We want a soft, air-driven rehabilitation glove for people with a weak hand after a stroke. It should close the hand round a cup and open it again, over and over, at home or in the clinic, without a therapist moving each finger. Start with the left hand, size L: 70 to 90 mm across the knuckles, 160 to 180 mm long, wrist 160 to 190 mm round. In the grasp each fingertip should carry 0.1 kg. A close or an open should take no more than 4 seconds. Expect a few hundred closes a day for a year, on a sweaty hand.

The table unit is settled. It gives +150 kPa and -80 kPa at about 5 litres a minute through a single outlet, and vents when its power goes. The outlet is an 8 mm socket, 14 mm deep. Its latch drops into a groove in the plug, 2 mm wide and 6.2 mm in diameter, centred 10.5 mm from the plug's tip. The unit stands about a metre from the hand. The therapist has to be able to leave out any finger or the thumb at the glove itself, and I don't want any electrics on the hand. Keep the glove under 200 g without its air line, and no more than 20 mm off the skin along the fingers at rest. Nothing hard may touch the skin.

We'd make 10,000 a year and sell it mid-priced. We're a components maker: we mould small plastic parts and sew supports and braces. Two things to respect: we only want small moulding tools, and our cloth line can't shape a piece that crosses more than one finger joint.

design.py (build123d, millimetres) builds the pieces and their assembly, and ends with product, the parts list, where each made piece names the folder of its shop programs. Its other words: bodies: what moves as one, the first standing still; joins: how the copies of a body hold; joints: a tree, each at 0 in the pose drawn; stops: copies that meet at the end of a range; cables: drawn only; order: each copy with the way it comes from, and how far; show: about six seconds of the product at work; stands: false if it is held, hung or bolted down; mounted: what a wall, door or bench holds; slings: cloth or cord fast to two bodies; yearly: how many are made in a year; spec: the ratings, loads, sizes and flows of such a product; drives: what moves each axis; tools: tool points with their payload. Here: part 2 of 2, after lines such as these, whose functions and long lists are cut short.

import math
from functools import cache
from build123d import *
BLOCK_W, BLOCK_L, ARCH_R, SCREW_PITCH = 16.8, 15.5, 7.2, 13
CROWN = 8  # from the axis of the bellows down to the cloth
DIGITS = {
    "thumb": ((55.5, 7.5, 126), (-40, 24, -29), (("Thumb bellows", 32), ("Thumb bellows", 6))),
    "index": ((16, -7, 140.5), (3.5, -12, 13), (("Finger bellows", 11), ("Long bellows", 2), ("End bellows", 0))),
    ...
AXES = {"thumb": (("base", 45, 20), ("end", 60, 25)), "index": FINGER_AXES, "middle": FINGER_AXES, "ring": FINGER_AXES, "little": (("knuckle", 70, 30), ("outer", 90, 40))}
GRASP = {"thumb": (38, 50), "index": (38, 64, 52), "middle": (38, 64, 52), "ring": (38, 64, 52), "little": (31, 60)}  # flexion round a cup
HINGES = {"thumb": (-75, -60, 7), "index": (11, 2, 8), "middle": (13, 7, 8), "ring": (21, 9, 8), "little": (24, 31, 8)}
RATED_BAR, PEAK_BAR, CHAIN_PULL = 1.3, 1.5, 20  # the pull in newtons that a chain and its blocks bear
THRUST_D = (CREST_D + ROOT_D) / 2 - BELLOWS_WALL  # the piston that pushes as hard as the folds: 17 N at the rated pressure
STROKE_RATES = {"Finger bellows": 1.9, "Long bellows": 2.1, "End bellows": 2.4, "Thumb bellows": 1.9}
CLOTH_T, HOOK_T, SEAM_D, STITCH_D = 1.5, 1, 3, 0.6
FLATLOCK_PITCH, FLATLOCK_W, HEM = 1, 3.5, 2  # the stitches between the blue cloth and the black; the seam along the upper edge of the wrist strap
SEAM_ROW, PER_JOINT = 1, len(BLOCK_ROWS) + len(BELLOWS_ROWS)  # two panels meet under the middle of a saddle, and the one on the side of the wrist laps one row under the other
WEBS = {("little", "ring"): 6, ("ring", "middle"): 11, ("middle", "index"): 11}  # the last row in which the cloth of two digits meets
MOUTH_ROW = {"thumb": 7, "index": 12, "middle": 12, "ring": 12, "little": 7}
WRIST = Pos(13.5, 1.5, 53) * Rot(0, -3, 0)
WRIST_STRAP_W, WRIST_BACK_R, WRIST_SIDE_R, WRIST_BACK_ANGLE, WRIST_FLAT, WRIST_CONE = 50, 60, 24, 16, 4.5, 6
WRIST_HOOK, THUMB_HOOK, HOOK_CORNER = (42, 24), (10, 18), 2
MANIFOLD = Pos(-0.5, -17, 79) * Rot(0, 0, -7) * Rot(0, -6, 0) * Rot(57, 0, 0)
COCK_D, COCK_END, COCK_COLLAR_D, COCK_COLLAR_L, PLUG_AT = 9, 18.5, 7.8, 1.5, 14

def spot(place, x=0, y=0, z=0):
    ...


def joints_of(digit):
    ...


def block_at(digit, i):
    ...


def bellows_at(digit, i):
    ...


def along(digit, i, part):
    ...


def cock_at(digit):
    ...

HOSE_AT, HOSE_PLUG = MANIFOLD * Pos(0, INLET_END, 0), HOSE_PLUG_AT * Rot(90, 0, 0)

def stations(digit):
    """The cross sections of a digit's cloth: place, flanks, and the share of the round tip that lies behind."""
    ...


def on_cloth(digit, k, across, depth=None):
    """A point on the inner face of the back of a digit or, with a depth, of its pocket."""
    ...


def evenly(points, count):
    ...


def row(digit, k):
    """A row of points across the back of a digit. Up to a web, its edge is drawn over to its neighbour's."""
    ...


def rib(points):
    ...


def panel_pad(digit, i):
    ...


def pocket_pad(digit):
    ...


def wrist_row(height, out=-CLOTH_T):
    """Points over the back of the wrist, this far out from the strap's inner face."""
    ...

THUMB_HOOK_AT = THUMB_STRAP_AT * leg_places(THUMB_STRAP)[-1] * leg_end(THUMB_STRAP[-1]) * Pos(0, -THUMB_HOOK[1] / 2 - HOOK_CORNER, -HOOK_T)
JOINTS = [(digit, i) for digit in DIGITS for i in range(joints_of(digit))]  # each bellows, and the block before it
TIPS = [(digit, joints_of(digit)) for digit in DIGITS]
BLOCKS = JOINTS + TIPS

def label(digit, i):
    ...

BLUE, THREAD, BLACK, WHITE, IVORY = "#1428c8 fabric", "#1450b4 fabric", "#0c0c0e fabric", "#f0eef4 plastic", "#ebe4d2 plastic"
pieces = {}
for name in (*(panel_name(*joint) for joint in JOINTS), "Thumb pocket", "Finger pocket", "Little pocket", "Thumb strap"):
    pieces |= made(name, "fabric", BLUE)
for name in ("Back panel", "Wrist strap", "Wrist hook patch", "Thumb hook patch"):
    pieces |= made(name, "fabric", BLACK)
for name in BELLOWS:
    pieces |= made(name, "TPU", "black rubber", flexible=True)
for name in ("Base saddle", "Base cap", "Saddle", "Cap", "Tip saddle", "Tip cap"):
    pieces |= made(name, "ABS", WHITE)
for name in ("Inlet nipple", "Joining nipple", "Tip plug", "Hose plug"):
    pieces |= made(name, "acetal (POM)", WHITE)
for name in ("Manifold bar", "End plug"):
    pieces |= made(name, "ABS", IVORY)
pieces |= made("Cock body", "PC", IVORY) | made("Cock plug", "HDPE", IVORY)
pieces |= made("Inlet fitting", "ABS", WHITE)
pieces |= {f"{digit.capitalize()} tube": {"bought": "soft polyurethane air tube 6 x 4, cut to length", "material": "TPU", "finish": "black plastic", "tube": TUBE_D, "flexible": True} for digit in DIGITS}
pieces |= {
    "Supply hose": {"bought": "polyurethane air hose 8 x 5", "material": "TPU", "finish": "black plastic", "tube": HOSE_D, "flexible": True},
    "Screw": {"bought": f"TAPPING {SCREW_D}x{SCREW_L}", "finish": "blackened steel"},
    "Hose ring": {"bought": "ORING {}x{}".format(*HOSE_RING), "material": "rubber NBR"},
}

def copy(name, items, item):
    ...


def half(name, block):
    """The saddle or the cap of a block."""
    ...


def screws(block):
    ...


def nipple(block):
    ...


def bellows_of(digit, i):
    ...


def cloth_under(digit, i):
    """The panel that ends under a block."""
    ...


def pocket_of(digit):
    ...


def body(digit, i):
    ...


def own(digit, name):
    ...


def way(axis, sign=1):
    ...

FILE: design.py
def hinge_axis(digit):
    """The joints of a digit are parallel."""
    yaw, roll, _ = HINGES[digit]
    return (Rot(90, 0, 0) * Rot(0, 0, yaw) * Rot(0, -roll, 0)).x_axis


def flexed(digit, i):
    """How far a joint is bent as drawn: the turn about its hinge from one block to the next."""
    axis = -hinge_axis(digit).direction
    before, after = (block_at(digit, k).y_axis.direction.cross(axis) for k in (i, i + 1))
    return round(math.degrees(math.atan2(before.cross(after).dot(axis), before.dot(after))))


def put(copies, direction, travel):
    return {"put": copies, "from": direction, "travel": travel}


def torque(digit, i, bar, flexion):
    """What a bellows gives its joint at this pressure and flexion, in N m."""
    depth, rate = HINGES[digit][2], STROKE_RATES[DIGITS[digit][2][i][0]]
    thrust = bar / 10 * math.pi / 4 * THRUST_D ** 2 - rate * depth * math.radians(flexion - flexed(digit, i))
    lever = depth * hinge_axis(digit).direction.dot(bellows_at(digit, i).x_axis.direction)
    return round(thrust * lever / 1000, 3)


BETWEEN_WEBS = (("ring", 0), ("middle", 0))
bodies, joins, joints, drives, slings, stops, flows = {"hand": []}, [], [], [], [], [], []
for digit, i in BLOCKS:
    joins += [[half("Saddle", (digit, i)), cloth_under(digit, k), how] for k in (i, i + 1) if k <= joints_of(digit) for how in ("glue", "sew")]
for digit, i in JOINTS:
    before, after, (_, flexion, speed) = (digit, i), (digit, i + 1), AXES[digit][i]
    cloth = [] if before in BETWEEN_WEBS else [cloth_under(*after)]
    bodies[body(*after)] = [half("Saddle", after), half("Cap", after), *screws(after), nipple(after), *cloth, pocket_of(digit) if after in TIPS else bellows_of(*after)]
    joins += [] if (digit, i - 1) in BETWEEN_WEBS else [[cloth_under(*after), cloth_under(*before), "sew"]]
    joins += [[bellows_of(digit, i), other, how] for block in (before, after) for other, how in ((nipple(block), "press"), (half("Cap", block), "clamp"))]
    # The glove has no hinges or stops of its own: the range is that of the wearer's joint
    joints += [{"name": label(digit, i), "type": "hinge", "on": body(*before), "moves": body(*after), "at": spot(bellows_at(digit, i), 0, 0, -HINGES[digit][2]), "axis": way(hinge_axis(digit), -1),
                "range": [-flexed(digit, i), flexion - flexed(digit, i)], "flexes": bellows_of(digit, i)}]
    # Rated and peak are what is left in the grasp, at the two pressures. A straighter digit gets more, and vacuum opens a hand at rest with 0.07 N m.
    drives += [{"joint": label(digit, i), "by": [bellows_of(digit, i), nipple(after)], "speed": speed,
                "rated": torque(digit, i, RATED_BAR, GRASP[digit][i]), "peak": torque(digit, i, PEAK_BAR, GRASP[digit][i])}]
    slings += [[cloth_under(*after), body(*before), body(*after)]]
# The four fingers are flatlocked to each other over the knuckles. Beyond them their edges only touch, so that one can move while its neighbour is shut off
joins += [[cloth_under(digit, 1) for digit in pair] + ["sew"] for pair in WEBS]
for digit, n in TIPS:
    (cock, plug), valve = (copy(name, DIGITS, digit) for name in ("Cock body", "Cock plug")), f"{digit} cock"
    bodies[f"{digit} lever"] = [plug]
    slings += [[pocket_of(digit), body(digit, n - 1), body(digit, n)]]
    joins += [[pocket_of(digit), cloth_under(digit, k), "sew"] for k in (n - 1, n)]
    joins += [[own(digit, "tube"), nipple((digit, 0)), "press"], [own(digit, "tube"), cock, "press"], [cock, "Manifold bar-1", "glue"]]
    joints += [{"name": valve, "type": "hinge", "on": "hand", "moves": f"{digit} lever", "at": spot(cock_at(digit), 0, PLUG_AT), "axis": way(MANIFOLD.z_axis), "range": [0, 90],
                "holds_by": [cock, plug]}]
    stops += [{"joint": valve, "at": angle, "between": [plug, cock]} for angle in (0, 90)]
    flows += [{"of": "air", "bar": PEAK_BAR, "in": spot(HOSE_PLUG, 0, 2), "out": spot(along(digit, n - 1, 0.8)), "open": {valve: 0}, "shut": {valve: 90}, "bore": 2}]
joins += [["Wrist strap-1", other, "sew"] for other in ("Back panel-1", "Wrist hook patch-1", "Thumb strap-1")] + [["Thumb strap-1", "Thumb hook patch-1", "sew"]]
joins += [[name, "Manifold bar-1", "glue"] for name in ("End plug-1", "End plug-2", "Inlet fitting-1")] + [["Supply hose-1", name, "press"] for name in ("Inlet fitting-1", "Hose plug-1")]


def seam(d, finish, points):
    """Thread through points, each with the body that carries it."""
    line = Edge.make_spline([point for _, point in points])
    return {"d": d, "finish": finish, "through": [[on, point, line.tangent_at(point)] for on, point in points]}


def stitch(finish, *points):
    return seam(STITCH_D, finish, [("hand", point) for point in points])


def overlock(digit):
    """The seam round a digit: up its left edge from the web or the pocket's mouth, and down its right."""
    rim = []
    for side, neighbour in ((-1, 1), (1, 0)):
        first = min([MOUTH_ROW[digit], *(web + 1 for pair, web in WEBS.items() if pair[neighbour] == digit)])
        rim += [(body(digit, (k + 1) // PER_JOINT), on_cloth(digit, k, side)) for k in range(first, len(stations(digit)) - 1)][::-side]
    return seam(SEAM_D, THREAD, rim)


def flatlock(digit):
    """The ladder of stitches that shows on either side of a base block."""
    count = round(rib(row(digit, SEAM_ROW)).length / FLATLOCK_PITCH)
    back, front = (evenly(row(digit, k), count) for k in (SEAM_ROW, SEAM_ROW + 1))
    rungs = [(a, b, (beside - a).cross(b - a).normalized() * CLOTH_T) for a, beside, b in zip(back, back[1:], front)]
    return [stitch(BLACK, a + up, a + (b - a).normalized() * FLATLOCK_W + up) for a, b, up in rungs if abs(Plane(block_at(digit, 0)).to_local_coords(a).X) > BLOCK_W / 2]


def box_stitch(place, width, length):
    corners = [spot(place, x * width / 2, y * length / 2, HOOK_T + CLOTH_T) for x, y in ((-1, -1), (1, -1), (1, 1), (-1, 1))]
    return [stitch(BLUE, a, b) for a, b in zip(corners, corners[1:] + corners[:1])]


cables = [*map(overlock, DIGITS), *(rung for digit in DIGITS for rung in flatlock(digit)), stitch(BLACK, *wrist_row(WRIST_STRAP_W - HEM, CLOTH_T)),
          *box_stitch(THUMB_HOOK_AT, THUMB_HOOK[0] - 1, THUMB_HOOK[1] - 1)]

# All cloth is sewn before anything stiff goes on
order = [{"put": ["Back panel-1"]}]
order += [put([cloth_under(digit, i + 1)], list(panel_pad(digit, i).z_dir), 30) for digit, i in JOINTS]
order += [put([pocket_of(digit)], list(pocket_pad(digit).z_dir), 20) for digit in DIGITS]
order += [{"group": "wrist strap", "steps": [{"put": ["Wrist hook patch-1"]}, put(["Wrist strap-1"], way(WRIST.z_axis, -1), 60)]}, put(["@wrist strap"], way(WRIST.z_axis, -1), 60)]
order += [{"group": "thumb strap", "steps": [{"put": ["Thumb strap-1"]}, put(["Thumb hook patch-1"], way(THUMB_HOOK_AT.z_axis, -1), 10)]}, put(["@thumb strap"], [0, 0, 1], 20)]
# On a hand form the saddles are cemented on and tacked with a curved needle
# Each soft bellows is pushed onto the nipple before it, and its own nipple is laid into the next saddle; a chain is leak-tested once it is capped
order += [put([half("Saddle", block)], way(block_at(*block).z_axis), 12) for block in BLOCKS]
for digit, n in TIPS:
    for i in range(n + 1):
        place, soft = block_at(digit, i), bellows_of(digit, i - 1) if i else own(digit, "tube")
        steps = [{"put": [nipple((digit, i))]}, put([soft], way(place.y_axis, -1), 15)]
        order += [{"group": f"{digit} nipple {i}", "steps": steps}, put([f"@{digit} nipple {i}"], way(place.z_axis), 20)]
    for block in ((digit, i) for i in range(n + 1)):
        up = way(block_at(*block).z_axis)
        order += [put([half("Cap", block)], up, 12), put(screws(block), up, 15)]
each = lambda name: [copy(name, DIGITS, digit) for digit in DIGITS]
order += [{"group": "manifold", "steps": [
    {"put": ["Manifold bar-1"]}, put(["End plug-1"], way(MANIFOLD.x_axis), 15), put(["End plug-2"], way(MANIFOLD.x_axis, -1), 15),
    put(["Inlet fitting-1"], way(MANIFOLD.y_axis, -1), 15), put(each("Cock body"), way(MANIFOLD.y_axis), 15),
    put(each("Cock plug"), way(MANIFOLD.z_axis), 20)]},
    put(["@manifold"], way(MANIFOLD.y_axis, -1), 40),
    put(["Supply hose-1"], way(MANIFOLD.y_axis, -1), 20),
    {"group": "hose plug", "steps": [{"put": ["Hose plug-1"]}, put(["Hose ring-1"], [0, 0, -1], 10)]}, put(["@hose plug"], [0, 0, -1], 20)]

opened = {label(digit, i): -flexed(digit, i) for digit, i in JOINTS}
closed = {label(digit, i): GRASP[digit][i] - flexed(digit, i) for digit, i in JOINTS}
show = [{"move": opened, "seconds": 1}, {"move": closed, "seconds": 2}, {"move": opened, "seconds": 2}, {"move": {"thumb cock": 90}, "seconds": 0.5},
        {"move": {name: angle for name, angle in closed.items() if not name.startswith("thumb")}, "seconds": 2}]

product = {
    "name": "Pneumatic rehabilitation glove",
    "yearly": 10000,
    "pieces": pieces, "bodies": bodies, "joins": joins, "joints": joints, "stops": stops, "slings": slings, "drives": drives, "cables": cables,
    "tools": [{"on": half("Saddle", tip), "at": spot(block_at(*tip), 0, 0, -CROWN - CLOTH_T), "payload_kg": 0.1} for tip in TIPS],  # estimated: a fifth of a full cup, in the worn glove
    "order": order, "show": show,
    "stands": False, "mounted": ["Wrist strap-1"],
    "spec": {"grams": 160,
             "flows": flows,
             "loads": [{"in": "Manifold bar-1", "bar": PEAK_BAR}, {"in": bellows_of("index", 0), "bar": PEAK_BAR},
                       {"on": half("Saddle", ("index", 0)), "newtons": CHAIN_PULL, "way": way(block_at("index", 0).y_axis)}]},
}
